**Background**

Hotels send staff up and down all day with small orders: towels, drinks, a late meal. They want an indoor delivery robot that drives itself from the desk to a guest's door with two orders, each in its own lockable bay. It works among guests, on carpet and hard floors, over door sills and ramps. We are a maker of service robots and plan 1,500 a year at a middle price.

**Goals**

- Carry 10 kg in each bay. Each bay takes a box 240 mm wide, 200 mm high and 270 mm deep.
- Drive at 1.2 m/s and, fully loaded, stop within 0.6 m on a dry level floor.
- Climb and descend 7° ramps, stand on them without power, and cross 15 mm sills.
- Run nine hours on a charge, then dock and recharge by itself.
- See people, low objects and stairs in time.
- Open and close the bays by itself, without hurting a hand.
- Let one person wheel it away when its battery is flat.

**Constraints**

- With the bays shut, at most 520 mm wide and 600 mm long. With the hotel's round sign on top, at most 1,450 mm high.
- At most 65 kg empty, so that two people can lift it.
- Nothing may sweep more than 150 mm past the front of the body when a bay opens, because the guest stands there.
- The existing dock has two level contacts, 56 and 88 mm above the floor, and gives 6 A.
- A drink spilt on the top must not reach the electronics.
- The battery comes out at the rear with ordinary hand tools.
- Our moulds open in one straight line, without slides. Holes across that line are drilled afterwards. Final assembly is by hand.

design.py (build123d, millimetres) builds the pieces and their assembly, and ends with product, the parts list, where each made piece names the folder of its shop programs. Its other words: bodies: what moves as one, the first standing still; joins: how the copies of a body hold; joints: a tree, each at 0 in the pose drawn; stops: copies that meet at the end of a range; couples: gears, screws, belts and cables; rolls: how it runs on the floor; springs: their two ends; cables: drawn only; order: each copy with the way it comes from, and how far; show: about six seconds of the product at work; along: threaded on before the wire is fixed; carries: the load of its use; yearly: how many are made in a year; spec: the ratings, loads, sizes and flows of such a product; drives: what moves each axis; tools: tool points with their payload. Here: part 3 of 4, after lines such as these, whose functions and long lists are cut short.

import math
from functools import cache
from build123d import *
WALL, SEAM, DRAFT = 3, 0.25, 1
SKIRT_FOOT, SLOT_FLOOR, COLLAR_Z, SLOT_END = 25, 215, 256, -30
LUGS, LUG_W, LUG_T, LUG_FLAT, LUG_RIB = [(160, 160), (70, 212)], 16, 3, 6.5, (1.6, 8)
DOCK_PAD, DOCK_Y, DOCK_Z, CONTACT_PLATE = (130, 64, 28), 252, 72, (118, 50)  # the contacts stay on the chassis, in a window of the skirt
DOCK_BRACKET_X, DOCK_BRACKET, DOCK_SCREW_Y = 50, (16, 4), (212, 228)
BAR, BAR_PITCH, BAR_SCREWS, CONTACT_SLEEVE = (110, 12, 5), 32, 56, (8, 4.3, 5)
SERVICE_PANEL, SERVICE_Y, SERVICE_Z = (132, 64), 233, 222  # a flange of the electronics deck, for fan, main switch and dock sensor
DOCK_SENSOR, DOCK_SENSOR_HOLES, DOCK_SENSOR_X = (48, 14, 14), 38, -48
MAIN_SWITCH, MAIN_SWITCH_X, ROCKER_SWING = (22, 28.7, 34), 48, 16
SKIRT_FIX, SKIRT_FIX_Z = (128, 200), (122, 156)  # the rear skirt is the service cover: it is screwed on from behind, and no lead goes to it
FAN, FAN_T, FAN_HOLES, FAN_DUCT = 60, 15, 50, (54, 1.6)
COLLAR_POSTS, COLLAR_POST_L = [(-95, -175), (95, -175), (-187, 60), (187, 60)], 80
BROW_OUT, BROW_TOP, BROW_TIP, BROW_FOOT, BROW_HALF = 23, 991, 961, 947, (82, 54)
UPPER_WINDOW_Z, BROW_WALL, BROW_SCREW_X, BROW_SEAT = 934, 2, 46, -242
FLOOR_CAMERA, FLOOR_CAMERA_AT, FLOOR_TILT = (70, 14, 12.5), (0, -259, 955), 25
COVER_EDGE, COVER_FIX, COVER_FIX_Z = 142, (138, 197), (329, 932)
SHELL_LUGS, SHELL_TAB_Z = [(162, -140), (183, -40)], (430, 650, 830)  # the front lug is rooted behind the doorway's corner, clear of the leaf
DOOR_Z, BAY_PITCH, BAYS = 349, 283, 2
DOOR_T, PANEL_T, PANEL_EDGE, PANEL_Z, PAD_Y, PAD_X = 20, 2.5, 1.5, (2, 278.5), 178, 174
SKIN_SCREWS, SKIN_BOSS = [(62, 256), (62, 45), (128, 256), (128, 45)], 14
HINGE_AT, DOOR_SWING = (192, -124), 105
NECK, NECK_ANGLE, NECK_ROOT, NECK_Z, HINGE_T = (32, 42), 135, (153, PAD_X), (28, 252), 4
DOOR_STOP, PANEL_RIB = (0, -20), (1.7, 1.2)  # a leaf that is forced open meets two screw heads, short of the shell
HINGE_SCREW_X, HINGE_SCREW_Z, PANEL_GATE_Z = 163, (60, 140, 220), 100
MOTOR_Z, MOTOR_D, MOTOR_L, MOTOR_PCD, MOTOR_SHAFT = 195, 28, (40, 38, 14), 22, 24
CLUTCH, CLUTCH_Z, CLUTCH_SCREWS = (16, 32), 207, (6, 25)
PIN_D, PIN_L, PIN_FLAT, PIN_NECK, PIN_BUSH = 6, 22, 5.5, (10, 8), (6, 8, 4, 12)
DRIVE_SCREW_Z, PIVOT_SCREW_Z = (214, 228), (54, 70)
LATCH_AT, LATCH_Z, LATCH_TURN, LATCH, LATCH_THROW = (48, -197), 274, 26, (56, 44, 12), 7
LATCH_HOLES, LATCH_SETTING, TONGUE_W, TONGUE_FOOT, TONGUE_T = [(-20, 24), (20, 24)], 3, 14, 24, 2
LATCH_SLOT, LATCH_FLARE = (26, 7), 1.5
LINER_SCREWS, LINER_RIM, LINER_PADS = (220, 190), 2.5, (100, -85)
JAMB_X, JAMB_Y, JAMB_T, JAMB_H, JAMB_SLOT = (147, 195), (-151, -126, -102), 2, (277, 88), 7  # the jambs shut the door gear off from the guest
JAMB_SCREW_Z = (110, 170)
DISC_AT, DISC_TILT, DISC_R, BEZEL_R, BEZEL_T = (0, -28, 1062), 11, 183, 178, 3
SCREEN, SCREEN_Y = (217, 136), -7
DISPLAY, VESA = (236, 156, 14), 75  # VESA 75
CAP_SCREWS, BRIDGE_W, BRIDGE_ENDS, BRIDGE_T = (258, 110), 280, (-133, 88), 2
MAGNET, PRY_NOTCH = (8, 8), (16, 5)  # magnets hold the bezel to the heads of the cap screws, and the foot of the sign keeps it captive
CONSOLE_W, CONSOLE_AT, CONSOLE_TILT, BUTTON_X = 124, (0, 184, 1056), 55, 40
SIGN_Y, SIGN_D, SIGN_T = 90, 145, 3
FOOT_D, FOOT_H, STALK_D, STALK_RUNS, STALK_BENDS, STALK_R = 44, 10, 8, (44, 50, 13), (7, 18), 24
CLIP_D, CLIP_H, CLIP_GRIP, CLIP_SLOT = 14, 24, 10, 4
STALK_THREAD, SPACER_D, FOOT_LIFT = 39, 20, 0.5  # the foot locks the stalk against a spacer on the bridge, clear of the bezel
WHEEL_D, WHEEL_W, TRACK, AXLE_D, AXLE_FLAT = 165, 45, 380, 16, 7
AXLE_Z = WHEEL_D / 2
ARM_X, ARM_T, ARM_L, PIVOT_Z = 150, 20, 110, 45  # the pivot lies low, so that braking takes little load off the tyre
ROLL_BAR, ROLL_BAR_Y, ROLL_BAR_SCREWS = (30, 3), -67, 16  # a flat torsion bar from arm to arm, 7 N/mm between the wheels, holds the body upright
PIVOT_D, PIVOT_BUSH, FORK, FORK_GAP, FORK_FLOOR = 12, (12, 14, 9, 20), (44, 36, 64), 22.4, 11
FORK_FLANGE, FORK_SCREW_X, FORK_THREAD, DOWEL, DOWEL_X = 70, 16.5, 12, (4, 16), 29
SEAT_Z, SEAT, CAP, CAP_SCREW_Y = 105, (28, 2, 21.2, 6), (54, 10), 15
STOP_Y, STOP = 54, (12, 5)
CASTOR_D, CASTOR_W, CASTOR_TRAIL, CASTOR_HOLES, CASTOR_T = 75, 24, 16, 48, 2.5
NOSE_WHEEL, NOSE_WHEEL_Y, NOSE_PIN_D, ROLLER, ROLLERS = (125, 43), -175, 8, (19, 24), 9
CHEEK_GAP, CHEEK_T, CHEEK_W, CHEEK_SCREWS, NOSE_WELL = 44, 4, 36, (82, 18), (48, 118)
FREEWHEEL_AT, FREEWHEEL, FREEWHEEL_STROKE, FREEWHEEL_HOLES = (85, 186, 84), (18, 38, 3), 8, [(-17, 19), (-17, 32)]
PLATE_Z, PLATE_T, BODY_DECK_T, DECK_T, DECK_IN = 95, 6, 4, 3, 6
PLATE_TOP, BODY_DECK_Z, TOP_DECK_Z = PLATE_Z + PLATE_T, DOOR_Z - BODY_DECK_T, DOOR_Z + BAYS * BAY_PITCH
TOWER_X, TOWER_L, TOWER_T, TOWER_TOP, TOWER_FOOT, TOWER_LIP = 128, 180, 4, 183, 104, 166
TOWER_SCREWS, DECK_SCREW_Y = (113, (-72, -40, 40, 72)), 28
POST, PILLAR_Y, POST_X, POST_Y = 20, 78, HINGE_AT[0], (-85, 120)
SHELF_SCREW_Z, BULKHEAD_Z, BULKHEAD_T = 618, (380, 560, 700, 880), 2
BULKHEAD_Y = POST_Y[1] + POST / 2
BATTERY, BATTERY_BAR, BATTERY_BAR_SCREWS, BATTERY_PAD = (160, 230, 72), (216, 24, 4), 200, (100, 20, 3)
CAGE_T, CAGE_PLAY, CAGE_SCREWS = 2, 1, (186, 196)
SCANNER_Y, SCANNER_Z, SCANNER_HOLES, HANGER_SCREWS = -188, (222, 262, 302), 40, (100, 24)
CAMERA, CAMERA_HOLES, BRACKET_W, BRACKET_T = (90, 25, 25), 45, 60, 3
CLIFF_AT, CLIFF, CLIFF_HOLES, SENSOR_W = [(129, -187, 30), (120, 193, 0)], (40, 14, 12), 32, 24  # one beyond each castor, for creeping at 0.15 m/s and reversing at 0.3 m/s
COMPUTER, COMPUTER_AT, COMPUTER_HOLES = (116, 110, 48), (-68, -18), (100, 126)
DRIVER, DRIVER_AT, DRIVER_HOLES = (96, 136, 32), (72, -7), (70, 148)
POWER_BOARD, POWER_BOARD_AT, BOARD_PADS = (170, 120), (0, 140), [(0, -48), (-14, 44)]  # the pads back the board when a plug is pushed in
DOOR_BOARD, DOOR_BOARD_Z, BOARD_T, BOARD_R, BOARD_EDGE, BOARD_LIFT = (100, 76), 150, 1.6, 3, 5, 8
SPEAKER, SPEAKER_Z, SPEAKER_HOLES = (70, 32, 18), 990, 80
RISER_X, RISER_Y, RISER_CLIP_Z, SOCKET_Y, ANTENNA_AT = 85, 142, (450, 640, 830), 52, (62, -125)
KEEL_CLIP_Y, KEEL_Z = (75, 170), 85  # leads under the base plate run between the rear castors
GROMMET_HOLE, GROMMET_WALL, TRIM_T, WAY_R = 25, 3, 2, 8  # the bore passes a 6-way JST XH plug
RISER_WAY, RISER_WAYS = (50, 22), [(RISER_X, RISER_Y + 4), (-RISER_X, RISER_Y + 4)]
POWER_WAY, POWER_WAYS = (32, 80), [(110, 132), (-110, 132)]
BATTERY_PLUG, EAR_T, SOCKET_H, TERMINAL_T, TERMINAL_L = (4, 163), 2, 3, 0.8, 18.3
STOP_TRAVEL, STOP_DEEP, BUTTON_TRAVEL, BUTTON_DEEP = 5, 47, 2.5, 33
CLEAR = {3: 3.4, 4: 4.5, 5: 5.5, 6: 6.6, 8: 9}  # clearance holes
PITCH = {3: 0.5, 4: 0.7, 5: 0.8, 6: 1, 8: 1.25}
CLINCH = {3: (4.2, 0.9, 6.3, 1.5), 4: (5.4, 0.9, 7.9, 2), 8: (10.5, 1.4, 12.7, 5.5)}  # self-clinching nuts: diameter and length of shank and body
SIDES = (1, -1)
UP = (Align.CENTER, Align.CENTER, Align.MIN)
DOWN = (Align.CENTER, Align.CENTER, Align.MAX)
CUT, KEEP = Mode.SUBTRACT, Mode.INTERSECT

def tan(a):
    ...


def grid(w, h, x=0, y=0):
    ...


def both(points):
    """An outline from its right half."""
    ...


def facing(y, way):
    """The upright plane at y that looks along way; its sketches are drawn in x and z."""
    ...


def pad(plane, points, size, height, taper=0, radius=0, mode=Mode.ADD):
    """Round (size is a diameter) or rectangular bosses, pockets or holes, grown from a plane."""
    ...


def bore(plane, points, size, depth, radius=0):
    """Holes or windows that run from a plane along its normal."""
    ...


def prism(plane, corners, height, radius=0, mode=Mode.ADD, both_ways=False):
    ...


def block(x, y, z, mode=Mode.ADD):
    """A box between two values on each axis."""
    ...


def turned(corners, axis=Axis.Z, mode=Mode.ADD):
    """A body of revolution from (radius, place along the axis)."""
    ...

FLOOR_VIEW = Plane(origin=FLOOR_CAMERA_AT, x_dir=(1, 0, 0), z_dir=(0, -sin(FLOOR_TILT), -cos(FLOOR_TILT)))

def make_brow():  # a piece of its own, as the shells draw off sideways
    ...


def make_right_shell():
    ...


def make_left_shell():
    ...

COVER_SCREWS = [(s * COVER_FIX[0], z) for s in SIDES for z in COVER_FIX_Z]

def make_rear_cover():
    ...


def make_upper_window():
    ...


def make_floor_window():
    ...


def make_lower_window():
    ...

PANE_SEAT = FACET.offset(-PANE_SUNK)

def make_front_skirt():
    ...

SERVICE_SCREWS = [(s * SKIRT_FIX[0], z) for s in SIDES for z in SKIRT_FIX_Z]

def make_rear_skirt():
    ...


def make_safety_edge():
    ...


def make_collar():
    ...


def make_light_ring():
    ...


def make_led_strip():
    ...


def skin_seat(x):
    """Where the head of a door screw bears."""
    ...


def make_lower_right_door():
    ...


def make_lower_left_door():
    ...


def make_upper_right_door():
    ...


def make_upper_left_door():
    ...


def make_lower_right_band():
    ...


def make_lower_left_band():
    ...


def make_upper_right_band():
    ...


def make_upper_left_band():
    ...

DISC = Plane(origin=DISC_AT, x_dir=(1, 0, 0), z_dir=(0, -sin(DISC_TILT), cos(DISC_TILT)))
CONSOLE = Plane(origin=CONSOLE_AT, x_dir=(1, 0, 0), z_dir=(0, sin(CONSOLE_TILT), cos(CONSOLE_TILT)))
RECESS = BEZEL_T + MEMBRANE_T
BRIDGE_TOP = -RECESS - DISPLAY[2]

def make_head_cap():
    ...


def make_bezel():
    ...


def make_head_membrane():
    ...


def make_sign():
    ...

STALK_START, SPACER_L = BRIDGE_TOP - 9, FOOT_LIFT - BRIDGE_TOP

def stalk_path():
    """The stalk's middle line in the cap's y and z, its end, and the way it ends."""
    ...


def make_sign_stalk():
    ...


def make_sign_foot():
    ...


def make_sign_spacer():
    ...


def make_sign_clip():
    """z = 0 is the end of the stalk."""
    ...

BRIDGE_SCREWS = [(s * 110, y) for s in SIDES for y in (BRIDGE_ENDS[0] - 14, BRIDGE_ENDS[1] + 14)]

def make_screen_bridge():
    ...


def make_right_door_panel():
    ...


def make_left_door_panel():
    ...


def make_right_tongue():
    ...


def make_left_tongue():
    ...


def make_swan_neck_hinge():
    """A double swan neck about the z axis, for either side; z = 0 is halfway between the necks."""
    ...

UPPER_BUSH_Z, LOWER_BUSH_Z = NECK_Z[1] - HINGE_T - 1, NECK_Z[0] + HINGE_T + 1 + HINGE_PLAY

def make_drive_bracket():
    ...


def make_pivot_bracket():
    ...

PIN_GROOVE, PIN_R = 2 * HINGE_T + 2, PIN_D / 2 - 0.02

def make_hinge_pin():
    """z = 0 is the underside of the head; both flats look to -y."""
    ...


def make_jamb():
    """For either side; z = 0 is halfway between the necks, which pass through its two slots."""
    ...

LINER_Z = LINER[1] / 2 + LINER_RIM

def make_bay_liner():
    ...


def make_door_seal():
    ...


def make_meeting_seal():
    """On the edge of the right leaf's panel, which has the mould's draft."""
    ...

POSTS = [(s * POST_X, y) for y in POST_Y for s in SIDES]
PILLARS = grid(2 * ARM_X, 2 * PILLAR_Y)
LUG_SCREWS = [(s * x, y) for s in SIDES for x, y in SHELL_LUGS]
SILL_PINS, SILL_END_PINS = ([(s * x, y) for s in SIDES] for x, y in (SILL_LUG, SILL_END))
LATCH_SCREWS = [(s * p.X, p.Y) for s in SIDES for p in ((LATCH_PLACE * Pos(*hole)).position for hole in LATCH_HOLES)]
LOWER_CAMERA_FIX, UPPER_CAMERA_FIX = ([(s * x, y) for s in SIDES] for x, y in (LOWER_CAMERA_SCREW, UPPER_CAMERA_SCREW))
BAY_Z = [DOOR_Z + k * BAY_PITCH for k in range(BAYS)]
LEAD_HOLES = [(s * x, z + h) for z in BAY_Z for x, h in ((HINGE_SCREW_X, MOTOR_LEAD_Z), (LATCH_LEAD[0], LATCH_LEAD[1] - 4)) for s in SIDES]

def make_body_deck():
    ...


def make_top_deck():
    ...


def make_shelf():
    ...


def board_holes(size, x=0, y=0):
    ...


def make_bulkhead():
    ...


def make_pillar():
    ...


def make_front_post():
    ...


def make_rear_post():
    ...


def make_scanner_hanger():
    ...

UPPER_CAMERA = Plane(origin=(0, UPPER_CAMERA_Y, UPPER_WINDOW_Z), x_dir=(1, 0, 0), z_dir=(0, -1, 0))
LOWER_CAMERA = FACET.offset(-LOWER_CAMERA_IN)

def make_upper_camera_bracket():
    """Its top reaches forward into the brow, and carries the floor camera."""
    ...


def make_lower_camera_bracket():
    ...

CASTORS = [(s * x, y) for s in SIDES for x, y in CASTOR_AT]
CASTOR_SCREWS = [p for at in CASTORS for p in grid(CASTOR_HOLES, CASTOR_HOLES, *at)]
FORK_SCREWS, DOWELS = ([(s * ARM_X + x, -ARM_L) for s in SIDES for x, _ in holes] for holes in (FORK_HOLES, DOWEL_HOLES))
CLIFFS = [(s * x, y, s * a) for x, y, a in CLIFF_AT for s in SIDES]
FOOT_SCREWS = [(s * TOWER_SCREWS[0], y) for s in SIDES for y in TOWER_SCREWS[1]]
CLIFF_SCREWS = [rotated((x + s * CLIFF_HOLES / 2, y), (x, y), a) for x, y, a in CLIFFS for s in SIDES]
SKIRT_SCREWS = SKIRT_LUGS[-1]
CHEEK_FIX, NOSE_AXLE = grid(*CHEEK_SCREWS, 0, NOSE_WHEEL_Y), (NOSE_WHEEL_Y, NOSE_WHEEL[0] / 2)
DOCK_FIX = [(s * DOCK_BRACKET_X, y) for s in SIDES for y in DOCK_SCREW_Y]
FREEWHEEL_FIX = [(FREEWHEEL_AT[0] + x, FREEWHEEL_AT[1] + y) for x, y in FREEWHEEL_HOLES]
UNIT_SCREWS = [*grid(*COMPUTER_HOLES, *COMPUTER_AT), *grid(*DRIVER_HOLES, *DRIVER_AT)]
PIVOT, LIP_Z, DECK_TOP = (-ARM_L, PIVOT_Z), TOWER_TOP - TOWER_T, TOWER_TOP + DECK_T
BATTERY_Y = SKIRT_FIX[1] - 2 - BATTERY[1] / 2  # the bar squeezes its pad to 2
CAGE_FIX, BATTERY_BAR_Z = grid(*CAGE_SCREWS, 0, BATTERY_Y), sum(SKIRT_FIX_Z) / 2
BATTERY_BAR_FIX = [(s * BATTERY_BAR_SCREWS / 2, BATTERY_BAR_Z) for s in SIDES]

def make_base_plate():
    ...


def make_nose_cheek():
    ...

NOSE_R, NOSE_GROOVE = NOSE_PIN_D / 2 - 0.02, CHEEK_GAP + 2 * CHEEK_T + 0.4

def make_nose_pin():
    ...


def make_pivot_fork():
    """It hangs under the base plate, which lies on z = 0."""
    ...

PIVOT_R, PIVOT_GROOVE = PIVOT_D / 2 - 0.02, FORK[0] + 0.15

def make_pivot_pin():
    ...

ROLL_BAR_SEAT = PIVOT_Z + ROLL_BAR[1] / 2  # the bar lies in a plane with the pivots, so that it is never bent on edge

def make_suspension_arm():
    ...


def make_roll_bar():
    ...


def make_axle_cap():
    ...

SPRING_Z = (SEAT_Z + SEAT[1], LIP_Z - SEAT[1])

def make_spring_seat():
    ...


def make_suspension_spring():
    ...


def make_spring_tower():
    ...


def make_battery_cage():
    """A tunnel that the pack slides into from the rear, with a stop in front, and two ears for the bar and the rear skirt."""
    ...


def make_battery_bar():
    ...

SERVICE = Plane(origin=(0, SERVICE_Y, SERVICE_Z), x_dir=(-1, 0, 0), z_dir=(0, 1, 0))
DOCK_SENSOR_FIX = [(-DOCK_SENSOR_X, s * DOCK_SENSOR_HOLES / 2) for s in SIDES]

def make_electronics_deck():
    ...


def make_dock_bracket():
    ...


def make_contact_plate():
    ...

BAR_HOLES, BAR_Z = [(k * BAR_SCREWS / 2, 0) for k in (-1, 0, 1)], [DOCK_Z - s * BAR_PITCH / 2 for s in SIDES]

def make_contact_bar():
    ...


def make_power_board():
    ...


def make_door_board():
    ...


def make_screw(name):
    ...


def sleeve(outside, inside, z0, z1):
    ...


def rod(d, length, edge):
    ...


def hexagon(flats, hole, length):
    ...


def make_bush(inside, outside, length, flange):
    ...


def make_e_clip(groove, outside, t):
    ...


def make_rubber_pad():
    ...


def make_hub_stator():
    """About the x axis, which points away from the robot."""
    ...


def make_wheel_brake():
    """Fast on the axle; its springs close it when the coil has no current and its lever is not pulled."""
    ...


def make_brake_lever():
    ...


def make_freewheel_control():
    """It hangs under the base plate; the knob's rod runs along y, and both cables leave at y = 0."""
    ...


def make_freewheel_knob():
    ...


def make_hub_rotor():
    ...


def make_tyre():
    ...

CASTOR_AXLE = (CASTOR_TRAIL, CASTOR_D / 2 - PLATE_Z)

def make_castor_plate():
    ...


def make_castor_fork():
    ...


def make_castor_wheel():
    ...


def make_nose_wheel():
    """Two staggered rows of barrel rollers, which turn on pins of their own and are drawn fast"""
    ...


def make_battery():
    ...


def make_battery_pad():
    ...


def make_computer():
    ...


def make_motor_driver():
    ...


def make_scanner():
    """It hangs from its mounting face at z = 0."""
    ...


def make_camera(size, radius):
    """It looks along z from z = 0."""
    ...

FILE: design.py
def eared_sensor(size, holes, clear):
    """It looks down from its ears at z = 0."""
    with BuildPart() as sensor:
        pad(Plane.XY.offset(-EAR_T), [(0, 0)], size[:2], EAR_T, radius=4)
        pad(Plane.XY.offset(-size[2]), [(0, 0)], (SENSOR_W, size[1]), size[2], radius=2)
        bore(Plane.XY.offset(-EAR_T), [(s * holes / 2, 0) for s in SIDES], clear, EAR_T)
        bore(Plane.XY.offset(-size[2]), [(5, 0), (-5, 0)], 7, 1)
    return sensor.part


def make_cliff_sensor():
    return eared_sensor(CLIFF, CLIFF_HOLES, CLEAR[3])


def make_dock_sensor():
    return eared_sensor(DOCK_SENSOR, DOCK_SENSOR_HOLES, CLEAR[3])


def make_main_switch_body():
    """Its rim lies on z = 0, and its wedges snap behind the wall."""
    w, h, deep = MAIN_SWITCH
    with BuildPart() as body:
        pad(Plane.XY, [(0, 0)], (w + 3, h + 3), 2, radius=1)
        pad(Plane.XY.offset(-deep), [(0, 0)], (w - 0.3, h - 0.3), deep, radius=0.6)
        prism(Plane.YZ, both([(h / 2 - 0.2, -WALL), (h / 2 + 0.6, -WALL - 0.4), (h / 2 - 0.2, -12)]), 5, both_ways=True)
        bore(Plane.XY.offset(-6), [(0, 0)], (w - 2, h - 2), 8)
        bore(Plane.YZ.offset(0.5 - w / 2), [(0, 0)], 1.3, w - 1)
    return body.part


def make_main_switch_rocker():
    w, r = MAIN_SWITCH[0] - 2.3, MAIN_SWITCH[1] / 2 - 2
    with BuildPart() as rocker:
        prism(Plane.YZ, [(-r, -1.5), (r, -3), (r, 1.5), (0, 1.5), (1 - r, 1.5 + r * tan(ROCKER_SWING))], w / 2, both_ways=True)
        pad(Plane.YZ.offset(-w / 2 - 0.6), [(0, 0)], 1.2, w + 1.2)
    return rocker.part


def make_door_motor():
    """Gearbox, motor and encoder hang from the mounting face at z = 0."""
    r, (a, b, c) = MOTOR_D / 2, (-sum(MOTOR_L[:k + 1]) for k in range(3))
    with BuildPart() as motor:
        turned([(3.05, 2), (6, 2), (6, 0), (r, 0), (r, a), (r - 0.3, a), (r - 0.3, b), (r - 1, b), (r - 1, c), (0, c), (0, -10), (3.05, -10)])
        bore(Plane.XY.offset(-5), [(s * MOTOR_PCD / 2, 0) for s in SIDES], 3, 5)
    return motor.part


def make_door_motor_shaft():
    with BuildPart() as shaft:
        pad(Plane.XY.offset(-9.9), [(0, 0)], PIN_D, MOTOR_SHAFT + 9.9)
        block((-5, 5), (-10, PIN_D / 2 - PIN_FLAT), (CLUTCH_Z - MOTOR_Z, MOTOR_SHAFT), CUT)
    return shaft.part


def make_slip_clutch():
    with BuildPart() as clutch:
        r, length = CLUTCH[0] / 2, CLUTCH[1]
        turned([(PIN_D / 2, 0), (r, 0), (r, 12), (r - 1, 12), (r - 1, 19), (r, 19), (r, length), (PIN_D / 2 + 0.5, length), (PIN_D / 2, length - 0.5)])
        pad(Plane.XY.offset(MOTOR_Z + MOTOR_SHAFT - CLUTCH_Z), [(0, 0)], PIN_D + 1, 5)
        bore(facing(0, -1), [(0, z) for z in CLUTCH_SCREWS], 3, r)
    return clutch.part


BOLT, BOLT_H = [(2.5, -4.5), (19, -4.5), (19, 7), (15, 7), (15, 2.5), (2.5, 2.5)], LATCH_SLOT[1] + 2


def make_latch():
    """The tongue enters a flared mouth from -y; the bolt slides along x."""
    (w, deep, h), slot, guide = LATCH, LATCH_SLOT[1] / 2, BOLT_H / 2 + 0.1
    with BuildPart() as case:
        pad(Plane.XY.offset(-h / 2), [(0, deep / 2 - 14)], (w, deep), h, radius=2)
        prism(Plane.ZY, both([(slot, 13), (slot, -8), (slot + LATCH_FLARE, -14)]), LATCH_SLOT[0] / 2, mode=CUT, both_ways=True)
        block((0, BOLT[1][0] + LATCH_THROW), (-4.6, 2.6), (-guide, guide), CUT)
        block((BOLT[3][0], BOLT[1][0] + LATCH_THROW), (0, 7.1), (-guide, guide), CUT)
        bore(Plane.XY.offset(-h / 2), LATCH_HOLES, 3, h)
    return case.part


def make_latch_bolt():
    with BuildPart() as bolt:
        prism(Plane.XY, BOLT, BOLT_H / 2, both_ways=True)
        chamfer(bolt.edges().filter_by(Axis.Z).sort_by_distance((*BOLT[0], 0))[0], 5)
    return bolt.part


def make_display():
    """The display computer's case, in the cap's coordinates."""
    back = Plane.XY.offset(BRIDGE_TOP)
    with BuildPart() as display:
        pad(back, [(0, SCREEN_Y)], DISPLAY[:2], DISPLAY[2], radius=3)
        pad(back.offset(-SOCKET_H), [(0, SOCKET_Y)], (214, 12), SOCKET_H)
        bore(back, grid(VESA, VESA, 0, SCREEN_Y), 4, 6)
    return display.part


def make_screen():
    with BuildPart() as glass:
        pad(Plane.XY.offset(-RECESS), [(0, SCREEN_Y)], SCREEN, RECESS, radius=1)
    return glass.part


def make_speaker():
    with BuildPart() as speaker:
        pad(Plane.XY, [(0, 0)], (SPEAKER_HOLES + 10, 12), EAR_T, radius=6)
        pad(Plane.XY, [(0, 0)], SPEAKER[:2], SPEAKER[2], radius=4)
        bore(Plane.XY.offset(SPEAKER[2] - 2), [(0, 0)], (SPEAKER[0] - 10, SPEAKER[1] - 8), 2, 12)
        bore(Plane.XY, [(s * SPEAKER_HOLES / 2, 0) for s in SIDES], CLEAR[3], EAR_T)
    return speaker.part


def make_antenna():
    with BuildPart() as film:
        Box(50, 12, 0.8, align=DOWN)
    return film.part


def make_fan_frame():
    with BuildPart() as frame:
        pad(Plane.XY, [(0, 0)], (FAN, FAN), FAN_T, radius=4)
        bore(Plane.XY, [(0, 0)], FAN - 3, FAN_T)
        bore(Plane.XY, grid(FAN_HOLES, FAN_HOLES), 3.7, FAN_T)
        pad(Plane.XY, [(0, 0)], 29, 2.4)
        for size in ((FAN - 1, 3), (3, FAN - 1)):
            pad(Plane.XY, [(0, 0)], size, 2.4)
        turned([(0, 2.4), (1.5, 2.4), (1.5, 10), (3, 10), (3, 11), (0, 11)])  # spindle
    return frame.part


def make_fan_rotor():
    with BuildPart() as rotor:
        with PolarLocations(20, 7), Locations((0, 0, 8.5)):
            Box(14, 12, 1, rotation=(40, 0, 0))
        turned([(1.55, 2.6), (14.5, 2.6), (14.5, 14), (0, 14), (0, 11.1), (3.1, 11.1), (3.1, 9.9), (1.55, 9.9)])
    return rotor.part


def make_stop_body():
    with BuildPart() as body:
        turned([(0, -13), (11, -13), (11, 0), (14.75, 0), (14.75, 10), (13.75, 11), (9.1, 11), (9.1, 4 - STOP_TRAVEL), (0, 4 - STOP_TRAVEL)])
    return body.part


def make_stop_head():
    with BuildPart() as head:
        turned([(0, 4), (9, 4), (9, 20), (15, 20), (15, 39), (0, 39)])
        fillet(head.edges().group_by(Axis.Z)[-1], 9)
    return head.part


def make_stop_contacts():
    with BuildPart() as contacts:
        pad(Plane.XY.offset(-19), [(0, 0)], (29.5, 29.5), 6, radius=2)
        pad(Plane.XY.offset(-STOP_DEEP), [(0, 0)], (20, 38), STOP_DEEP - 19)
    return contacts.part

def make_button_body():
    with BuildPart() as body:
        turned([(0, -26), (7, -26), (7, -15), (8, -15), (8, 0), (9, 0), (9, 1), (8, 2), (6.05, 2), (6.05, -4 - BUTTON_TRAVEL), (0, -4 - BUTTON_TRAVEL)])
        pad(Plane.XY.offset(-BUTTON_DEEP), [(-4, 0), (0, 0), (4, 0)], (0.5, 2.8), 7)
    return body.part


def make_ring_terminal():
    """The wire leaves along x."""
    with BuildPart() as terminal:
        pad(Plane.XY, [(0, 0)], 8.5, TERMINAL_T)
        block((0, 9), (-1.7, 1.7), (0, TERMINAL_T))
        pad(Plane.YZ.offset(7.8), [(0, 2.45)], 4.9, TERMINAL_L - 7.8)
        bore(Plane.XY, [(0, 0)], 4.3, TERMINAL_T)
    return terminal.part


def make_grommet(hole, t, wall=TRIM_T):
    """Rubber round the edge of a hole or a window, in a sheet from z = 0 down to -t."""
    def grown(by):
        return tuple(v + 2 * by for v in hole) if isinstance(hole, tuple) else hole + 2 * by
    with BuildPart() as grommet:
        for z in (0, -t - TRIM_T):
            pad(Plane.XY.offset(z), [(0, 0)], grown(wall), TRIM_T, radius=WAY_R + wall)
        fillet([e for face in grommet.faces().filter_by(Plane.XY) for e in face.edges()], 0.4 * TRIM_T)
        pad(Plane.XY.offset(-t), [(0, 0)], hole, t, radius=WAY_R)
        bore(Plane.XY.offset(-t - TRIM_T), [(0, 0)], grown(-wall), t + 2 * TRIM_T, WAY_R - wall)
    return grommet.part


def make_clinch_nut(d):
    shank, deep, body, height = CLINCH[d]
    with BuildPart() as nut:
        turned([(d / 2, -deep), (shank / 2, -deep), (shank / 2, 0), (body / 2, 0), (body / 2, height), (d / 2, height)])
    return nut.part


def make_cable_clip():
    with BuildPart() as clip:
        pad(Plane.XY, [(0, 9)], (46, 18), 14, radius=2)
        bore(Plane.XY, [(0, 9.5)], (43, 14), 14, 1)
    return clip.part


# ---------------------------------------------------------------- Places

TOP, UNDER, REAR, FRONT, RIGHT = (0, 0, 1), (0, 0, -1), (0, 1, 0), (0, -1, 0), (1, 0, 0)
FLIP = Rot(0, 180, 0)


def seat(x, y, z, way=TOP):
    return Plane(origin=(x, y, z), z_dir=way).location


def seats(points, z, way=TOP):
    return [seat(x, y, z, way) for x, y in points]


def upright(points, y, way):
    return [seat(x, y, z, way) for x, z in points]


def handed(side):
    """A piece that serves both sides is turned round for the left one."""
    return Rot(0, 0, 90 - 90 * side)


def pair(distance, at=0):
    return [(s * distance / 2, at) for s in SIDES]


LEAVES = [(s, z) for z in BAY_Z for s in SIDES]
LEAF_NAMES = [f"{bay} {side}" for bay in ("Lower", "Upper") for side in ("right", "left")]
HINGE_LINES = [Pos(s * HINGE_AT[0], HINGE_AT[1], z) for s, z in LEAVES]
LATCHES = [Pos(s * LATCH_AT[0], LATCH_AT[1], z + LATCH_Z) * Rot(0, 0, s * LATCH_TURN) * Rot(0, 90 - 90 * s, 0) for s, z in LEAVES]
PIN_ENDS = [Pos(0, 0, NECK_Z[1]), Pos(0, 0, NECK_Z[0]) * FLIP]
BUSH_ENDS = [Pos(0, 0, UPPER_BUSH_Z), Pos(0, 0, LOWER_BUSH_Z) * FLIP]
WHEELS = [handed(s) * Pos(TRACK / 2, 0, AXLE_Z) for s in SIDES]
PIVOT_PINS = [Plane(origin=(s * (ARM_X + FORK[0] / 2), *PIVOT), x_dir=(0, s, 0), z_dir=(s, 0, 0)).location for s in SIDES]
ARM_LINES = pair(2 * ARM_X)
COLLAR_SEAT = BODY_DECK_Z - COLLAR_POST_L
CAP_PLACE = DISC.location
BUTTONS = [CONSOLE.location * Pos(*p) for p in pair(2 * BUTTON_X)]
_, STALK_END, STALK_WAY = stalk_path()
CLIP_PLACE = CAP_PLACE * Plane(origin=STALK_END, x_dir=RIGHT, z_dir=STALK_WAY).location
SPEAKER_PLACE = facing(BRIDGE_ENDS[0] - BRIDGE_T / 2, -1).location * Pos(0, SPEAKER_Z)
FAN_PLACE = facing(SERVICE_Y - DECK_T, -1).location * Pos(0, SERVICE_Z)
SWITCH_PLACE = SERVICE.location * Pos(-MAIN_SWITCH_X, 0)
DOCK_SENSOR_PLACE = facing(SERVICE_Y, -1).location * Pos(DOCK_SENSOR_X, SERVICE_Z) * Rot(0, 0, 90)
NOSE_PIN_PLACE = Plane(origin=(CHEEK_GAP / 2 + CHEEK_T, *NOSE_AXLE), x_dir=REAR, z_dir=RIGHT).location
BATTERY_BAR_PLACE = facing(SKIRT_FIX[1], 1).location * Pos(0, BATTERY_BAR_Z)
POWER_PLACE = Pos(*POWER_BOARD_AT, TOWER_TOP + BOARD_LIFT)
DOOR_BOARDS = [facing(BULKHEAD_Y + BOARD_LIFT, 1).location * Pos(0, z + DOOR_BOARD_Z) for z in BAY_Z]
BOARD_HOLES = [place * Pos(*p) for place, size in ((POWER_PLACE, POWER_BOARD), *((b, DOOR_BOARD) for b in DOOR_BOARDS)) for p in board_holes(size)]
TERMINALS = [Plane(origin=(0, DOCK_Y - CONTACT_SLEEVE[2], z), x_dir=(-1, 0, 0), z_dir=FRONT).location for z in BAR_Z]
CAMERAS = [LOWER_CAMERA.location, UPPER_CAMERA.location]
ANTENNAS = [CAP_PLACE * Pos(*p, -RECESS - WALL) for p in pair(2 * ANTENNA_AT[0], ANTENNA_AT[1])]
CABLE_CLIPS = [*(Pos(x, BULKHEAD_Y + BULKHEAD_T, z - 7) for z in RISER_CLIP_Z for x, _ in pair(2 * RISER_X)), *(Pos(0, y - 7, PLATE_Z) * Rot(-90, 0, 0) for y in KEEL_CLIP_Y)]

CLINCH_NUTS = {"Battery cage-1": upright([*SERVICE_SCREWS, *BATTERY_BAR_FIX], SKIRT_FIX[1] - CAGE_T, FRONT),
               "Electronics deck-1": seats(UNIT_SCREWS, TOWER_TOP, UNDER),
               "Top deck-1": seats([*LUG_SCREWS, *BRIDGE_SCREWS, *UPPER_CAMERA_FIX], TOP_DECK_Z - DECK_T, UNDER) + upright(COVER_SCREWS[1::2], COVER_FIX[1] - DECK_T, FRONT),
               "Screen bridge-1": [CAP_PLACE * p for p in seats(grid(*CAP_SCREWS), BRIDGE_TOP - BRIDGE_T, UNDER)]}

# Machine screws are bought with a nylon locking patch: liquid thread lock would crack the covers
SCREWS = {
    "Castor screw": ("ISO7380 M6x8", seats(CASTOR_SCREWS, PLATE_Z - CASTOR_T, UNDER)),
    "Cheek screw": ("ISO7380 M5x10", seats(CHEEK_FIX, PLATE_Z - CHEEK_T, UNDER)),
    "Roll bar screw": ("ISO7380 M5x16", seats(grid(2 * ARM_X, ROLL_BAR_SCREWS, 0, ROLL_BAR_Y), ROLL_BAR_SEAT - ROLL_BAR[1], UNDER)),
    "Freewheel screw": ("ISO7380 M4x8", seats(FREEWHEEL_FIX, PLATE_Z - FREEWHEEL[2], UNDER)),
    "Dock bracket screw": ("ISO7380 M4x8", seats(DOCK_FIX, PLATE_Z - DOCK_BRACKET[1], UNDER)),
    "Contact plate screw": ("ISO7380 M4x8", upright(pair(2 * DOCK_BRACKET_X, DOCK_Z), DOCK_Y, REAR)),
    "Cliff screw": ("ISO7380 M3x6", seats(CLIFF_SCREWS, PLATE_Z - EAR_T, UNDER)),
    "Fork screw": ("ISO7380 M6x16", seats(FORK_SCREWS, PLATE_TOP)),
    "Axle screw": ("ISO4762 M6x20", seats([(x, s * CAP_SCREW_Y) for x, _ in ARM_LINES for s in SIDES], AXLE_Z - AXLE_FLAT - CAP[1], UNDER)),
    "Lower seat screw": ("ISO7380 M4x16", seats(ARM_LINES, SEAT_Z + SEAT[1] + SEAT[3])),
    "Upper seat screw": ("ISO7380 M4x12", seats(ARM_LINES, LIP_Z - SEAT[1] - SEAT[3], UNDER)),
    "Cage screw": ("ISO7380 M5x8", seats(CAGE_FIX, PLATE_TOP + CAGE_T)),
    "Battery bar screw": ("ISO7380 M4x10", upright(BATTERY_BAR_FIX, SKIRT_FIX[1] + BATTERY_BAR[2], REAR)),
    "Tower screw": ("ISO7380 M5x10", seats(FOOT_SCREWS, PLATE_TOP + TOWER_T)),
    "Pillar foot screw": ("ISO7380 M6x16", seats(PILLARS, LIP_Z, UNDER)),
    "Pillar head screw": ("ISO7380 M6x16", seats(PILLARS, DOOR_Z)),
    "Deck screw": ("ISO7380 M4x8", seats(grid(2 * ARM_X, 2 * DECK_SCREW_Y), DECK_TOP)),
    "Unit screw": ("ISO7380 M4x8", seats(UNIT_SCREWS, DECK_TOP + EAR_T)),
    "Board screw": ("ISO7380 M3x6", [hole * Pos(0, 0, BOARD_T) for hole in BOARD_HOLES]),
    "Camera screw": ("ISO7380 M3x6", [c * Pos(*p, -CAMERA[2] - BRACKET_T) * FLIP for c in CAMERAS for p in pair(CAMERA_HOLES)]),
    "Floor camera screw": ("ISO7380 M3x6", [FLOOR_VIEW.location * Pos(*p, -FLOOR_CAMERA[2] - BRACKET_T) * FLIP for p in pair(CAMERA_HOLES)]),
    "Camera bracket screw": ("ISO7380 M4x8", seats(LOWER_CAMERA_FIX, PLATE_TOP + BRACKET_T) + seats(UPPER_CAMERA_FIX, TOP_DECK_Z + BRACKET_T)),
    "Scanner screw": ("ISO7380 M3x8", seats(grid(SCANNER_HOLES, SCANNER_HOLES, 0, SCANNER_Y), SCANNER_Z[2] + BRACKET_T)),
    "Hanger screw": ("ISO7380 M4x8", seats(grid(*HANGER_SCREWS, 0, SCANNER_Y), BODY_DECK_Z - BRACKET_T, UNDER)),
    "Standoff screw": ("ISO7380 M4x12", seats(COLLAR_POSTS, DOOR_Z)),
    "Collar screw": ("ISO7380 M4x16", seats(COLLAR_POSTS, COLLAR_Z, UNDER)),
    "Post foot screw": ("ISO7380 M6x16", seats(POSTS, BODY_DECK_Z, UNDER)),
    "Post head screw": ("ISO7380 M6x16", seats(POSTS, TOP_DECK_Z)),
    "Bracket screw": ("ISO7380 M4x12", upright([(s * POST_X, z + h) for s, z in LEAVES for h in (*PIVOT_SCREW_Z, *DRIVE_SCREW_Z)], POST_Y[0] - POST / 2 - HINGE_T, FRONT)),
    "Motor screw": ("ISO7380 M3x8", [line * Pos(*p, MOTOR_Z + HINGE_T) for line in HINGE_LINES for p in pair(MOTOR_PCD)]),
    "Stop screw": ("ISO4762 M4x5", [line * end * Pos(*DOOR_STOP) for line in HINGE_LINES for end in BUSH_ENDS]),
    "Clutch screw": ("ISO4026 M3x5", [line * seat(0, PIN_D / 2 - PIN_FLAT - 5, CLUTCH_Z + z, FRONT) for line in HINGE_LINES for z in CLUTCH_SCREWS]),
    "Shelf screw": ("ISO7380 M5x12", [seat(x - math.copysign(POST / 2 + DECK_T, x), y, SHELF_SCREW_Z, (-x, 0, 0)) for x, y in POSTS]),
    "Jamb screw": ("ISO7380 M5x12", [seat(s * (POST_X - POST / 2 - JAMB_T), POST_Y[0], z + h, (-s, 0, 0)) for s, z in LEAVES for h in JAMB_SCREW_Z]),
    "Latch screw": ("ISO7380 M3x10", [p for z in BAY_Z for p in seats(LATCH_SCREWS, z + BAY_PITCH)]),
    "Bulkhead screw": ("ISO7380 M5x12", upright([p for z in BULKHEAD_Z for p in pair(2 * POST_X, z)], BULKHEAD_Y + BULKHEAD_T, REAR)),
    "Liner screw": ("TAPPING 3.5x13", upright([p for z in BAY_Z for p in grid(*LINER_SCREWS, 0, z + LINER_Z)], BULKHEAD_Y + BULKHEAD_T, REAR)),
    "Door screw": ("TAPPING 3.5x13", [seat(s * x, skin_seat(x), z + h, REAR) for s, z in LEAVES for x, h in SKIN_SCREWS]),
    "Hinge screw": ("TAPPING 3.5x16", upright([(s * HINGE_SCREW_X, z + h) for s, z in LEAVES for h in HINGE_SCREW_Z], HINGE_T - PAD_Y, REAR)),
    "Shell foot screw": ("ISO7380 M4x12", seats(SILL_PINS, DOOR_Z)),
    "Sill end screw": ("ISO4026 M4x12", seats(SILL_END_PINS, DOOR_Z)),
    "Shell head screw": ("ISO7380 M4x8", seats(LUG_SCREWS, TOP_DECK_Z + LUG_T)),
    "Shell tab screw": ("ISO7380 M5x12", upright([p for z in SHELL_TAB_Z for p in pair(2 * POST_X, z)], BULKHEAD_Y + BULKHEAD_T + LUG_T, REAR)),
    "Brow screw": ("TAPPING 3.5x16", upright(pair(2 * BROW_SCREW_X, BROW_TIP), BROW_SEAT, REAR)),
    "Display screw": ("ISO7380 M4x6", [CAP_PLACE * p for p in seats(grid(VESA, VESA, 0, SCREEN_Y), BRIDGE_TOP - BRIDGE_T, UNDER)]),
    "Speaker screw": ("ISO7380 M3x6", [SPEAKER_PLACE * p for p in seats(pair(SPEAKER_HOLES), EAR_T)]),
    "Bridge screw": ("ISO7380 M4x8", seats(BRIDGE_SCREWS, TOP_DECK_Z + BRIDGE_T)),
    "Cap screw": ("ISO4762 M4x8", [CAP_PLACE * p for p in seats(grid(*CAP_SCREWS), BRIDGE_TOP + WALL)]),
    "Fan screw": ("TAPPING 4.8x13", [SERVICE.location * p for p in seats(grid(FAN_HOLES, FAN_HOLES), 0)]),
    "Contact screw": ("ISO7380 M4x8", upright([p for z in BAR_Z for p in pair(BAR_SCREWS, z)], DOCK_Y - WALL, FRONT)),
    "Terminal screw": ("ISO7380 M4x10", [t * Pos(0, 0, TERMINAL_T) for t in TERMINALS]),
    "Skirt screw": ("ISO7380 M4x8", seats(SKIRT_SCREWS, PLATE_Z - LUG_T, UNDER)),
    "Rear skirt screw": ("ISO7380 M4x8", upright(SERVICE_SCREWS, SKIRT_FIX[1] + WALL, REAR)),
    "Dock sensor screw": ("ISO7380 M3x8", [SERVICE.location * p for p in seats(DOCK_SENSOR_FIX, EAR_T)]),
    "Cover screw": ("ISO7380 M4x8", upright(COVER_SCREWS, COVER_FIX[1] + WALL, REAR)),
}


def screws(name):
    size, places = SCREWS[name]
    return [(place, make_screw(size)) for place in places]


if __name__ == "__main__":
    arm, fork, tower, spring_seat, spring = make_suspension_arm(), make_pivot_fork(), make_spring_tower(), make_spring_seat(), make_suspension_spring()
    pivot_pin, pivot_bush, pivot_clip, axle_cap = make_pivot_pin(), make_bush(*PIVOT_BUSH), make_e_clip(9, 18.5, 1.1), make_axle_cap()
    stator, brake, rotor, tyre, rubber_pad = make_hub_stator(), make_wheel_brake(), make_hub_rotor(), make_tyre(), make_rubber_pad()
    dowel, magnet = rod(*DOWEL, 0.4), rod(*MAGNET, 0.2)
    castor_plate, castor_fork, castor_wheel = make_castor_plate(), make_castor_fork(), make_castor_wheel()
    nose_cheek, brake_lever, dock_bracket, jamb = make_nose_cheek(), make_brake_lever(), make_dock_bracket(), make_jamb()
    pillar, front_post, rear_post = make_pillar(), make_front_post(), make_rear_post()
    hinge, hinge_pin, hinge_bush, hinge_clip = make_swan_neck_hinge(), make_hinge_pin(), make_bush(*PIN_BUSH), make_e_clip(5, 11, 0.7)
    drive_bracket, pivot_bracket, clutch = make_drive_bracket(), make_pivot_bracket(), make_slip_clutch()
    door_motor, motor_shaft, latch, bolt = make_door_motor(), make_door_motor_shaft(), make_latch(), make_latch_bolt()
    right_panel, left_panel, right_tongue, left_tongue = make_right_door_panel(), make_left_door_panel(), make_right_tongue(), make_left_tongue()
    liner, seal, light_ring, door_board, contact_bar = make_bay_liner(), make_door_seal(), make_light_ring(), make_door_board(), make_contact_bar()
    camera, cliff_sensor, antenna, terminal, cable_clip = make_camera(CAMERA, 11), make_cliff_sensor(), make_antenna(), make_ring_terminal(), make_cable_clip()
    grommet, lower_trim, upper_trim, deck_trim = (make_grommet(*size) for size in ((GROMMET_HOLE, BULKHEAD_T, GROMMET_WALL), (RISER_WAY, BODY_DECK_T), (RISER_WAY, DECK_T), (POWER_WAY, DECK_T)))
    clinch_nut, small_nut, contact_sleeve, meeting_seal = make_clinch_nut(4), make_clinch_nut(3), sleeve(*CONTACT_SLEEVE[:2], 0, CONTACT_SLEEVE[2]), make_meeting_seal()
    button_body, button, button_nut = make_button_body(), Cylinder(6, 6.3, align=UP), hexagon(18, 16, 3)
    board_standoff, collar_standoff = sleeve(4.2, 3, 0, BOARD_LIFT), hexagon(7, 4, COLLAR_POST_L)
    assembly = Compound(children=[
        Pos() * make_base_plate(),  # Base plate-1
        *[p * castor_plate for p in seats(CASTORS, PLATE_Z)],  # Castor plate
        *[p * castor_fork for p in seats(CASTORS, PLATE_Z)],  # Castor fork
        *[p * Pos(0, *CASTOR_AXLE) * castor_wheel for p in seats(CASTORS, PLATE_Z)],  # Castor wheel
        *[Pos(0, NOSE_WHEEL_Y, 0) * handed(s) * nose_cheek for s in SIDES],  # Nose cheek
        Pos(0, *NOSE_AXLE) * make_nose_wheel(),  # Nose wheel-1
        NOSE_PIN_PLACE * make_nose_pin(),  # Nose pin-1
        NOSE_PIN_PLACE * Pos(0, 0, -NOSE_GROOVE - 0.72) * make_e_clip(6, 12, 0.7),  # Nose clip-1
        *[Pos(x, y, PLATE_Z) * Rot(0, 0, a) * cliff_sensor for x, y, a in CLIFFS],  # Cliff sensor
        *[Pos(x, -ARM_L, PLATE_Z) * FLIP * fork for x, _ in ARM_LINES],  # Pivot fork
        *[p * dowel for p in seats(DOWELS, PLATE_TOP - DOWEL[1])],  # Dowel
        *[Pos(x, 0, 0) * arm for x, _ in ARM_LINES],  # Suspension arm
        *[seat(x + s * ARM_T / 2, *PIVOT, (s, 0, 0)) * pivot_bush for x, _ in ARM_LINES for s in SIDES],  # Pivot bush
        *[p * pivot_pin for p in PIVOT_PINS],  # Pivot pin
        *[p * Pos(0, 0, -PIVOT_GROOVE - 1.12) * pivot_clip for p in PIVOT_PINS],  # Pivot clip
        *[p * stator for p in WHEELS],  # Hub motor stator
        *[p * brake for p in WHEELS],  # Wheel brake
        *[p * brake_lever for p in WHEELS],  # Brake lever
        *[p * rotor for p in WHEELS],  # Hub motor rotor
        *[p * tyre for p in WHEELS],  # Tyre
        *[p * axle_cap for p in seats(ARM_LINES, AXLE_Z - AXLE_FLAT - CAP[1])],  # Axle cap
        Pos(0, ROLL_BAR_Y, ROLL_BAR_SEAT - ROLL_BAR[1]) * make_roll_bar(),  # Roll bar-1
        Pos(*FREEWHEEL_AT) * make_freewheel_control(),  # Freewheel control-1
        Pos(*FREEWHEEL_AT) * make_freewheel_knob(),  # Freewheel knob-1
        *[p * spring_seat for p in seats(ARM_LINES, SEAT_Z) + seats(ARM_LINES, LIP_Z, UNDER)],  # Spring seat
        *[p * spring for p in seats(ARM_LINES, SPRING_Z[0])],  # Suspension spring
        *[p * rubber_pad for p in seats(pair(2 * ARM_X, STOP_Y), PLATE_TOP, UNDER) + seats(pair(2 * ARM_X, STOP_Y), LIP_Z)],  # Bump stop
        *[handed(s) * tower for s in SIDES],  # Spring tower
        Pos() * make_battery_cage(),  # Battery cage-1
        Pos(0, BATTERY_Y, PLATE_TOP) * make_battery(),  # Battery-1
        BATTERY_BAR_PLACE * make_battery_pad(),  # Battery pad-1
        BATTERY_BAR_PLACE * make_battery_bar(),  # Battery bar-1
        Pos() * make_electronics_deck(),  # Electronics deck-1
        Pos(*COMPUTER_AT, DECK_TOP) * make_computer(),  # Navigation computer-1
        Pos(*DRIVER_AT, DECK_TOP) * make_motor_driver(),  # Motor driver-1
        POWER_PLACE * make_power_board(),  # Power board-1
        *[POWER_PLACE * p * rubber_pad for p in seats(BOARD_PADS, -STOP[1], UNDER)],  # Board pad
        *[p * door_board for p in DOOR_BOARDS],  # Door board
        *[p * Pos(0, 0, -BOARD_LIFT) * board_standoff for p in BOARD_HOLES],  # Board standoff
        Pos() * make_lower_camera_bracket(),  # Lower camera bracket-1
        Pos() * make_upper_camera_bracket(),  # Upper camera bracket-1
        *[p * camera for p in CAMERAS],  # Depth camera
        PANE_SEAT.location * make_lower_window(),  # Lower window-1
        UPPER_CAMERA.location * make_upper_window(),  # Upper window-1
        FLOOR_VIEW.location * make_camera(FLOOR_CAMERA, 2),  # Floor camera-1
        FLOOR_VIEW.location * make_floor_window(),  # Floor window-1
        *[p * pillar for p in seats(PILLARS, TOWER_TOP)],  # Pillar
        Pos() * make_body_deck(),  # Body deck-1
        Pos(0, SCANNER_Y, 0) * make_scanner_hanger(),  # Scanner hanger-1
        Pos(0, SCANNER_Y, SCANNER_Z[2]) * make_scanner(),  # Laser scanner-1
        *[p * collar_standoff for p in seats(COLLAR_POSTS, COLLAR_SEAT)],  # Collar standoff
        Pos() * make_collar(),  # Collar-1
        Pos() * make_led_strip(),  # LED strip-1
        *[handed(s) * light_ring for s in SIDES],  # Light ring
        *[p * front_post for p in seats(POSTS[:2], DOOR_Z)],  # Front post
        *[p * rear_post for p in seats(POSTS[2:], DOOR_Z)],  # Rear post
        Pos() * make_shelf(),  # Shelf-1
        Pos() * make_top_deck(),  # Top deck-1
        Pos() * make_bulkhead(),  # Bulkhead-1
        *[p * cable_clip for p in CABLE_CLIPS],  # Cable clip
        *[p * grommet for p in upright(LEAD_HOLES, BULKHEAD_Y + BULKHEAD_T, REAR)],  # Grommet
        *[Pos(*p, DECK_TOP) * deck_trim for p in POWER_WAYS],  # Deck edge trim
        *[Pos(*p, DOOR_Z) * lower_trim for p in RISER_WAYS],  # Lower edge trim
        *[Pos(*p, TOP_DECK_Z) * upper_trim for p in RISER_WAYS],  # Upper edge trim
        *[p * clinch_nut for places in CLINCH_NUTS.values() for p in places],  # Clinch nut
        *[SPEAKER_PLACE * p * small_nut for p in seats(pair(SPEAKER_HOLES), -BRIDGE_T, UNDER)],  # Speaker nut
        *[SERVICE.location * p * small_nut for p in seats(DOCK_SENSOR_FIX, -DECK_T, UNDER)],  # Sensor nut
        *[Pos(0, 0, z + sum(NECK_Z) / 2) * Rot(0, 90 - 90 * s, 0) * jamb for s, z in LEAVES],  # Jamb
        *[Pos(0, 0, z) * liner for z in BAY_Z],  # Bay liner
        *[Pos(0, 0, z) * seal for z in BAY_Z],  # Door seal
        *[Pos(0, 0, z) * meeting_seal for z in BAY_Z],  # Meeting seal
        *[p * rubber_pad for z in BAY_Z for p in seats(pair(2 * LINER_PADS[0], LINER_PADS[1]), z, UNDER)],  # Liner pad
        *[p * drive_bracket for p in HINGE_LINES],  # Drive bracket
        *[p * pivot_bracket for p in HINGE_LINES],  # Pivot bracket
        *[p * end * hinge_bush for p in HINGE_LINES for end in BUSH_ENDS],  # Hinge bush
        *[p * Pos(0, 0, MOTOR_Z) * door_motor for p in HINGE_LINES],  # Door motor
        *[p * Pos(0, 0, MOTOR_Z) * motor_shaft for p in HINGE_LINES],  # Door motor shaft
        *[p * Pos(0, 0, CLUTCH_Z) * clutch for p in HINGE_LINES],  # Slip clutch
        *[p * Pos(0, 0, sum(NECK_Z) / 2) * Rot(0, 90 - 90 * s, 0) * hinge for p, (s, _) in zip(HINGE_LINES, LEAVES)],  # Swan neck hinge
        *[p * end * hinge_pin for p in HINGE_LINES for end in PIN_ENDS],  # Hinge pin
        *[p * end * Pos(0, 0, -PIN_GROOVE - 0.72) * hinge_clip for p in HINGE_LINES for end in PIN_ENDS],  # Hinge clip
        *[p * latch for p in LATCHES],  # Latch
        *[p * bolt for p in LATCHES],  # Latch bolt
        *[Pos(0, 0, z) * right_panel for z in BAY_Z],  # Right door panel
        *[Pos(0, 0, z) * left_panel for z in BAY_Z],  # Left door panel
        *[Pos(0, 0, z) * right_tongue for z in BAY_Z],  # Right tongue
        *[Pos(0, 0, z) * left_tongue for z in BAY_Z],  # Left tongue
        Pos() * make_lower_right_door(),  # Lower right door-1
        Pos() * make_lower_left_door(),  # Lower left door-1
        Pos() * make_upper_right_door(),  # Upper right door-1
        Pos() * make_upper_left_door(),  # Upper left door-1
        Pos() * make_lower_right_band(),  # Lower right band-1
        Pos() * make_lower_left_band(),  # Lower left band-1
        Pos() * make_upper_right_band(),  # Upper right band-1
        Pos() * make_upper_left_band(),  # Upper left band-1
        Pos() * make_right_shell(),  # Right shell-1
        Pos() * make_left_shell(),  # Left shell-1
        Pos() * make_brow(),  # Brow-1
        Pos() * make_rear_cover(),  # Rear cover-1

        Pos() * make_screen_bridge(),  # Screen bridge-1
        CAP_PLACE * make_display(),  # Display computer-1
        CAP_PLACE * make_screen(),  # Touch screen-1
        SPEAKER_PLACE * make_speaker(),  # Speaker-1
        CAP_PLACE * make_head_cap(),  # Head cap-1
        *[p * antenna for p in ANTENNAS],  # Antenna
        CONSOLE.location * make_stop_body(),  # Emergency stop body-1
        CONSOLE.location * make_stop_head(),  # Emergency stop head-1
        CONSOLE.location * sleeve(29, 22, -WALL - 6, -WALL),  # Emergency stop nut-1
        CONSOLE.location * make_stop_contacts(),  # Emergency stop contacts-1
        *[p * button_body for p in BUTTONS],  # Push button body
        *[p * Pos(0, 0, -4) * button for p in BUTTONS],  # Push button
        *[p * Pos(0, 0, -WALL - 3) * button_nut for p in BUTTONS],  # Push button nut
        CAP_PLACE * Pos(0, 0, -RECESS) * make_head_membrane(),  # Head membrane-1
        CAP_PLACE * Pos(0, 0, -BEZEL_T) * make_bezel(),  # Bezel-1
        *[CAP_PLACE * p * magnet for p in seats(grid(*CAP_SCREWS), -BEZEL_T, UNDER)],  # Bezel magnet
        CAP_PLACE * Pos(0, SIGN_Y, BRIDGE_TOP) * make_sign_spacer(),  # Sign spacer-1
        CAP_PLACE * Pos(0, SIGN_Y, FOOT_LIFT) * make_sign_foot(),  # Sign foot-1
        CAP_PLACE * make_sign_stalk(),  # Sign stalk-1
        CAP_PLACE * seat(0, SIGN_Y, BRIDGE_TOP - BRIDGE_T, UNDER) * make_clinch_nut(STALK_D),  # Sign nut-1
        CLIP_PLACE * make_sign_clip(),  # Sign clip-1
        CLIP_PLACE * Pos(0, SIGN_T / 2, CLIP_SLOT + SIGN_D / 2) * Rot(90, 0, 0) * make_sign(),  # Sign-1
        Pos() * make_front_skirt(),  # Front skirt-1
        Pos() * make_safety_edge(),  # Safety edge-1
        Pos() * make_rear_skirt(),  # Rear skirt-1
        FAN_PLACE * make_fan_frame(),  # Fan frame-1
        FAN_PLACE * make_fan_rotor(),  # Fan rotor-1
        SWITCH_PLACE * make_main_switch_body(),  # Main switch body-1
        SWITCH_PLACE * make_main_switch_rocker(),  # Main switch rocker-1
        DOCK_SENSOR_PLACE * make_dock_sensor(),  # Dock sensor-1
        *[Pos(s * DOCK_BRACKET_X, 0, 0) * dock_bracket for s in SIDES],  # Dock bracket
        facing(DOCK_Y - WALL, 1).location * Pos(0, DOCK_Z) * make_contact_plate(),  # Contact plate-1
        *[facing(DOCK_Y, 1).location * Pos(0, z) * contact_bar for z in BAR_Z],  # Contact bar
        *[p * FLIP * contact_sleeve for p in TERMINALS],  # Contact sleeve
        *[p * terminal for p in TERMINALS],  # Ring terminal
        *[p * screw for p, screw in screws("Castor screw")],  # Castor screw
        *[p * screw for p, screw in screws("Cheek screw")],  # Cheek screw
        *[p * screw for p, screw in screws("Roll bar screw")],  # Roll bar screw
        *[p * screw for p, screw in screws("Freewheel screw")],  # Freewheel screw
        *[p * screw for p, screw in screws("Dock bracket screw")],  # Dock bracket screw
        *[p * screw for p, screw in screws("Contact plate screw")],  # Contact plate screw
        *[p * screw for p, screw in screws("Cliff screw")],  # Cliff screw
        *[p * screw for p, screw in screws("Fork screw")],  # Fork screw
        *[p * screw for p, screw in screws("Axle screw")],  # Axle screw
        *[p * screw for p, screw in screws("Lower seat screw")],  # Lower seat screw
        *[p * screw for p, screw in screws("Upper seat screw")],  # Upper seat screw
        *[p * screw for p, screw in screws("Cage screw")],  # Cage screw
        *[p * screw for p, screw in screws("Battery bar screw")],  # Battery bar screw
        *[p * screw for p, screw in screws("Tower screw")],  # Tower screw
        *[p * screw for p, screw in screws("Pillar foot screw")],  # Pillar foot screw
        *[p * screw for p, screw in screws("Pillar head screw")],  # Pillar head screw
        *[p * screw for p, screw in screws("Deck screw")],  # Deck screw
        *[p * screw for p, screw in screws("Unit screw")],  # Unit screw
        *[p * screw for p, screw in screws("Board screw")],  # Board screw
        *[p * screw for p, screw in screws("Camera screw")],  # Camera screw
        *[p * screw for p, screw in screws("Floor camera screw")],  # Floor camera screw
        *[p * screw for p, screw in screws("Camera bracket screw")],  # Camera bracket screw
        *[p * screw for p, screw in screws("Scanner screw")],  # Scanner screw
        *[p * screw for p, screw in screws("Hanger screw")],  # Hanger screw
        *[p * screw for p, screw in screws("Standoff screw")],  # Standoff screw
        *[p * screw for p, screw in screws("Collar screw")],  # Collar screw
        *[p * screw for p, screw in screws("Post foot screw")],  # Post foot screw
        *[p * screw for p, screw in screws("Post head screw")],  # Post head screw
        *[p * screw for p, screw in screws("Bracket screw")],  # Bracket screw
        *[p * screw for p, screw in screws("Motor screw")],  # Motor screw
        *[p * screw for p, screw in screws("Clutch screw")],  # Clutch screw
        *[p * screw for p, screw in screws("Stop screw")],  # Stop screw
        *[p * screw for p, screw in screws("Shelf screw")],  # Shelf screw
        *[p * screw for p, screw in screws("Jamb screw")],  # Jamb screw
        *[p * screw for p, screw in screws("Latch screw")],  # Latch screw
        *[p * screw for p, screw in screws("Bulkhead screw")],  # Bulkhead screw
        *[p * screw for p, screw in screws("Liner screw")],  # Liner screw
        *[p * screw for p, screw in screws("Door screw")],  # Door screw
        *[p * screw for p, screw in screws("Hinge screw")],  # Hinge screw
        *[p * screw for p, screw in screws("Shell foot screw")],  # Shell foot screw
        *[p * screw for p, screw in screws("Sill end screw")],  # Sill end screw
        *[p * screw for p, screw in screws("Shell head screw")],  # Shell head screw
        *[p * screw for p, screw in screws("Shell tab screw")],  # Shell tab screw
        *[p * screw for p, screw in screws("Brow screw")],  # Brow screw
        *[p * screw for p, screw in screws("Display screw")],  # Display screw
        *[p * screw for p, screw in screws("Speaker screw")],  # Speaker screw
        *[p * screw for p, screw in screws("Bridge screw")],  # Bridge screw
        *[p * screw for p, screw in screws("Cap screw")],  # Cap screw
        *[p * screw for p, screw in screws("Fan screw")],  # Fan screw
        *[p * screw for p, screw in screws("Contact screw")],  # Contact screw
        *[p * screw for p, screw in screws("Terminal screw")],  # Terminal screw
        *[p * screw for p, screw in screws("Skirt screw")],  # Skirt screw
        *[p * screw for p, screw in screws("Rear skirt screw")],  # Rear skirt screw
        *[p * screw for p, screw in screws("Dock sensor screw")],  # Dock sensor screw
        *[p * screw for p, screw in screws("Cover screw")],  # Cover screw
    ])


# ---------------------------------------------------------------- Product

def copies(name, *numbers):
    return [f"{name}-{k}" for k in numbers]


def nth(k, *names):
    return [f"{name}-{k}" for name in names]


def share(name, k, each):
    """The k-th lot of copies, counted from 1."""
    return copies(name, *range((k - 1) * each + 1, k * each + 1))


def xyz(v):
    return [round(c, 3) for c in Vector(v)]


def local(place, *point):
    return (place * Pos(*point)).position


def way_of(place, *way):
    return xyz(local(place, *(way or TOP)) - place.position)


def made(material, finish, *names, **more):
    return {name: {"folder": name.lower().replace(" ", "_"), "material": material, "finish": finish, **more} for name in names}


def unit(title, *parts):
    """The parts of one bought unit, as (name, material, finish, grams[, threads])."""
    return {name: {"bought": title, "material": material, "finish": finish, "grams": grams, **({"threads": threads[0]} if threads else {})}
            for name, material, finish, grams, *threads in parts}


def thread(d, start, end, male=False, pitch=None):
    return {"male": male, "d": d, "pitch": pitch or PITCH[d], "from": xyz(start), "to": xyz(end)}


def tapped(d, points, z0, z1):
    return [thread(d, (*p, z0), (*p, z1)) for p in points]


STEEL, SHEET, BAR_ALLOY = "mild steel S235", "aluminium 5052-H32", "aluminium 6061-T6"
PIECES = {
    **made("PC-ABS", "white plastic", "Right shell", "Left shell", "Rear cover", "Brow", "Head cap", *(f"{leaf} door" for leaf in LEAF_NAMES)),
    **made("PC", "#0b2420 plastic", *(f"{leaf} band" for leaf in LEAF_NAMES)),
    **made("PC", "#38e0a0 plastic", "Light ring"),
    **made("ABS", "black plastic", "Front skirt", "Rear skirt", "Collar"),
    **made("ABS", "light grey plastic", "Bay liner", "Right door panel", "Left door panel"),
    **made("acrylic", "black plastic", "Bezel", "Upper window", "Lower window", "Floor window"),
    **made(SHEET, "white paint", "Sign"),
    **made(SHEET, "black paint", "Shelf", "Top deck", "Jamb"),
    **made(STEEL, "black paint", "Base plate", "Body deck"),
    **made(STEEL, "zinc steel", "Spring tower", "Battery cage", "Battery bar", "Right tongue", "Left tongue", "Dock bracket"),
    **made("structural steel S355", "zinc steel", "Axle cap", "Swan neck hinge", "Drive bracket", "Pivot bracket", "Nose cheek"),
    **made(SHEET, "aluminium", "Electronics deck", "Bulkhead", "Screen bridge", "Scanner hanger", "Upper camera bracket", "Lower camera bracket"),
    **made(BAR_ALLOY, "aluminium", "Pillar", "Front post", "Rear post", "Pivot fork", "Suspension arm", "Sign spacer"),
    **made(BAR_ALLOY, "white paint", "Sign clip"),
    **made(BAR_ALLOY, "white paint", "Sign foot", threads=tapped(STALK_D, [(0, 0)], FOOT_H, 0)),
    **made("steel C45", "white paint", "Sign stalk", threads=[thread(STALK_D, (0, SIGN_Y, STALK_START), (0, SIGN_Y, STALK_START + STALK_THREAD), True)]),
    **made("stainless steel 303", "stainless steel", "Pivot pin", "Hinge pin", "Nose pin"),
    **made("acetal (POM)", "black plastic", "Spring seat"),
    **made("spring steel", "blackened steel", "Suspension spring", "Roll bar"),
    **made("ABS V0", "black plastic", "Contact plate"),
    **made("rubber EPDM", "black rubber", "Head membrane"),
    **made("brass C360", "nickel", "Contact bar"),
    **made("FR4", "green plastic", "Power board", "Door board"),
    **unit("brushless hub motor wheel 165 x 45, 24 V 150 W, 5 N m rated, 12 N m peak, 140 rpm, two sealed ball bearings, Hall sensors and 4096-count encoder, "
           "with spring-applied brake 6 N m, 24 V 0.5 A, and its self-returning hand-release lever, 25 N",
           ("Hub motor stator", "steel", "dark grey paint", 1650), ("Wheel brake", "steel", "zinc steel", 620), ("Hub motor rotor", "aluminium", "aluminium", 1350),
           ("Tyre", "polyurethane", "grey rubber", 400), ("Brake lever", "steel", "zinc steel", 7)),
    **unit("pull-knob control for two Bowden cables, 8 stroke, with a detent at each end and a switch that opens when it is pulled",
           ("Freewheel control", "pa66", "black plastic", 22), ("Freewheel knob", "pa66", "yellow plastic", 12)),
    **unit("double-row omni wheel 125 x 43, polyurethane rollers, two ball bearings with bore 8, 60 kg", ("Nose wheel", "polyurethane", "grey rubber", 380)),
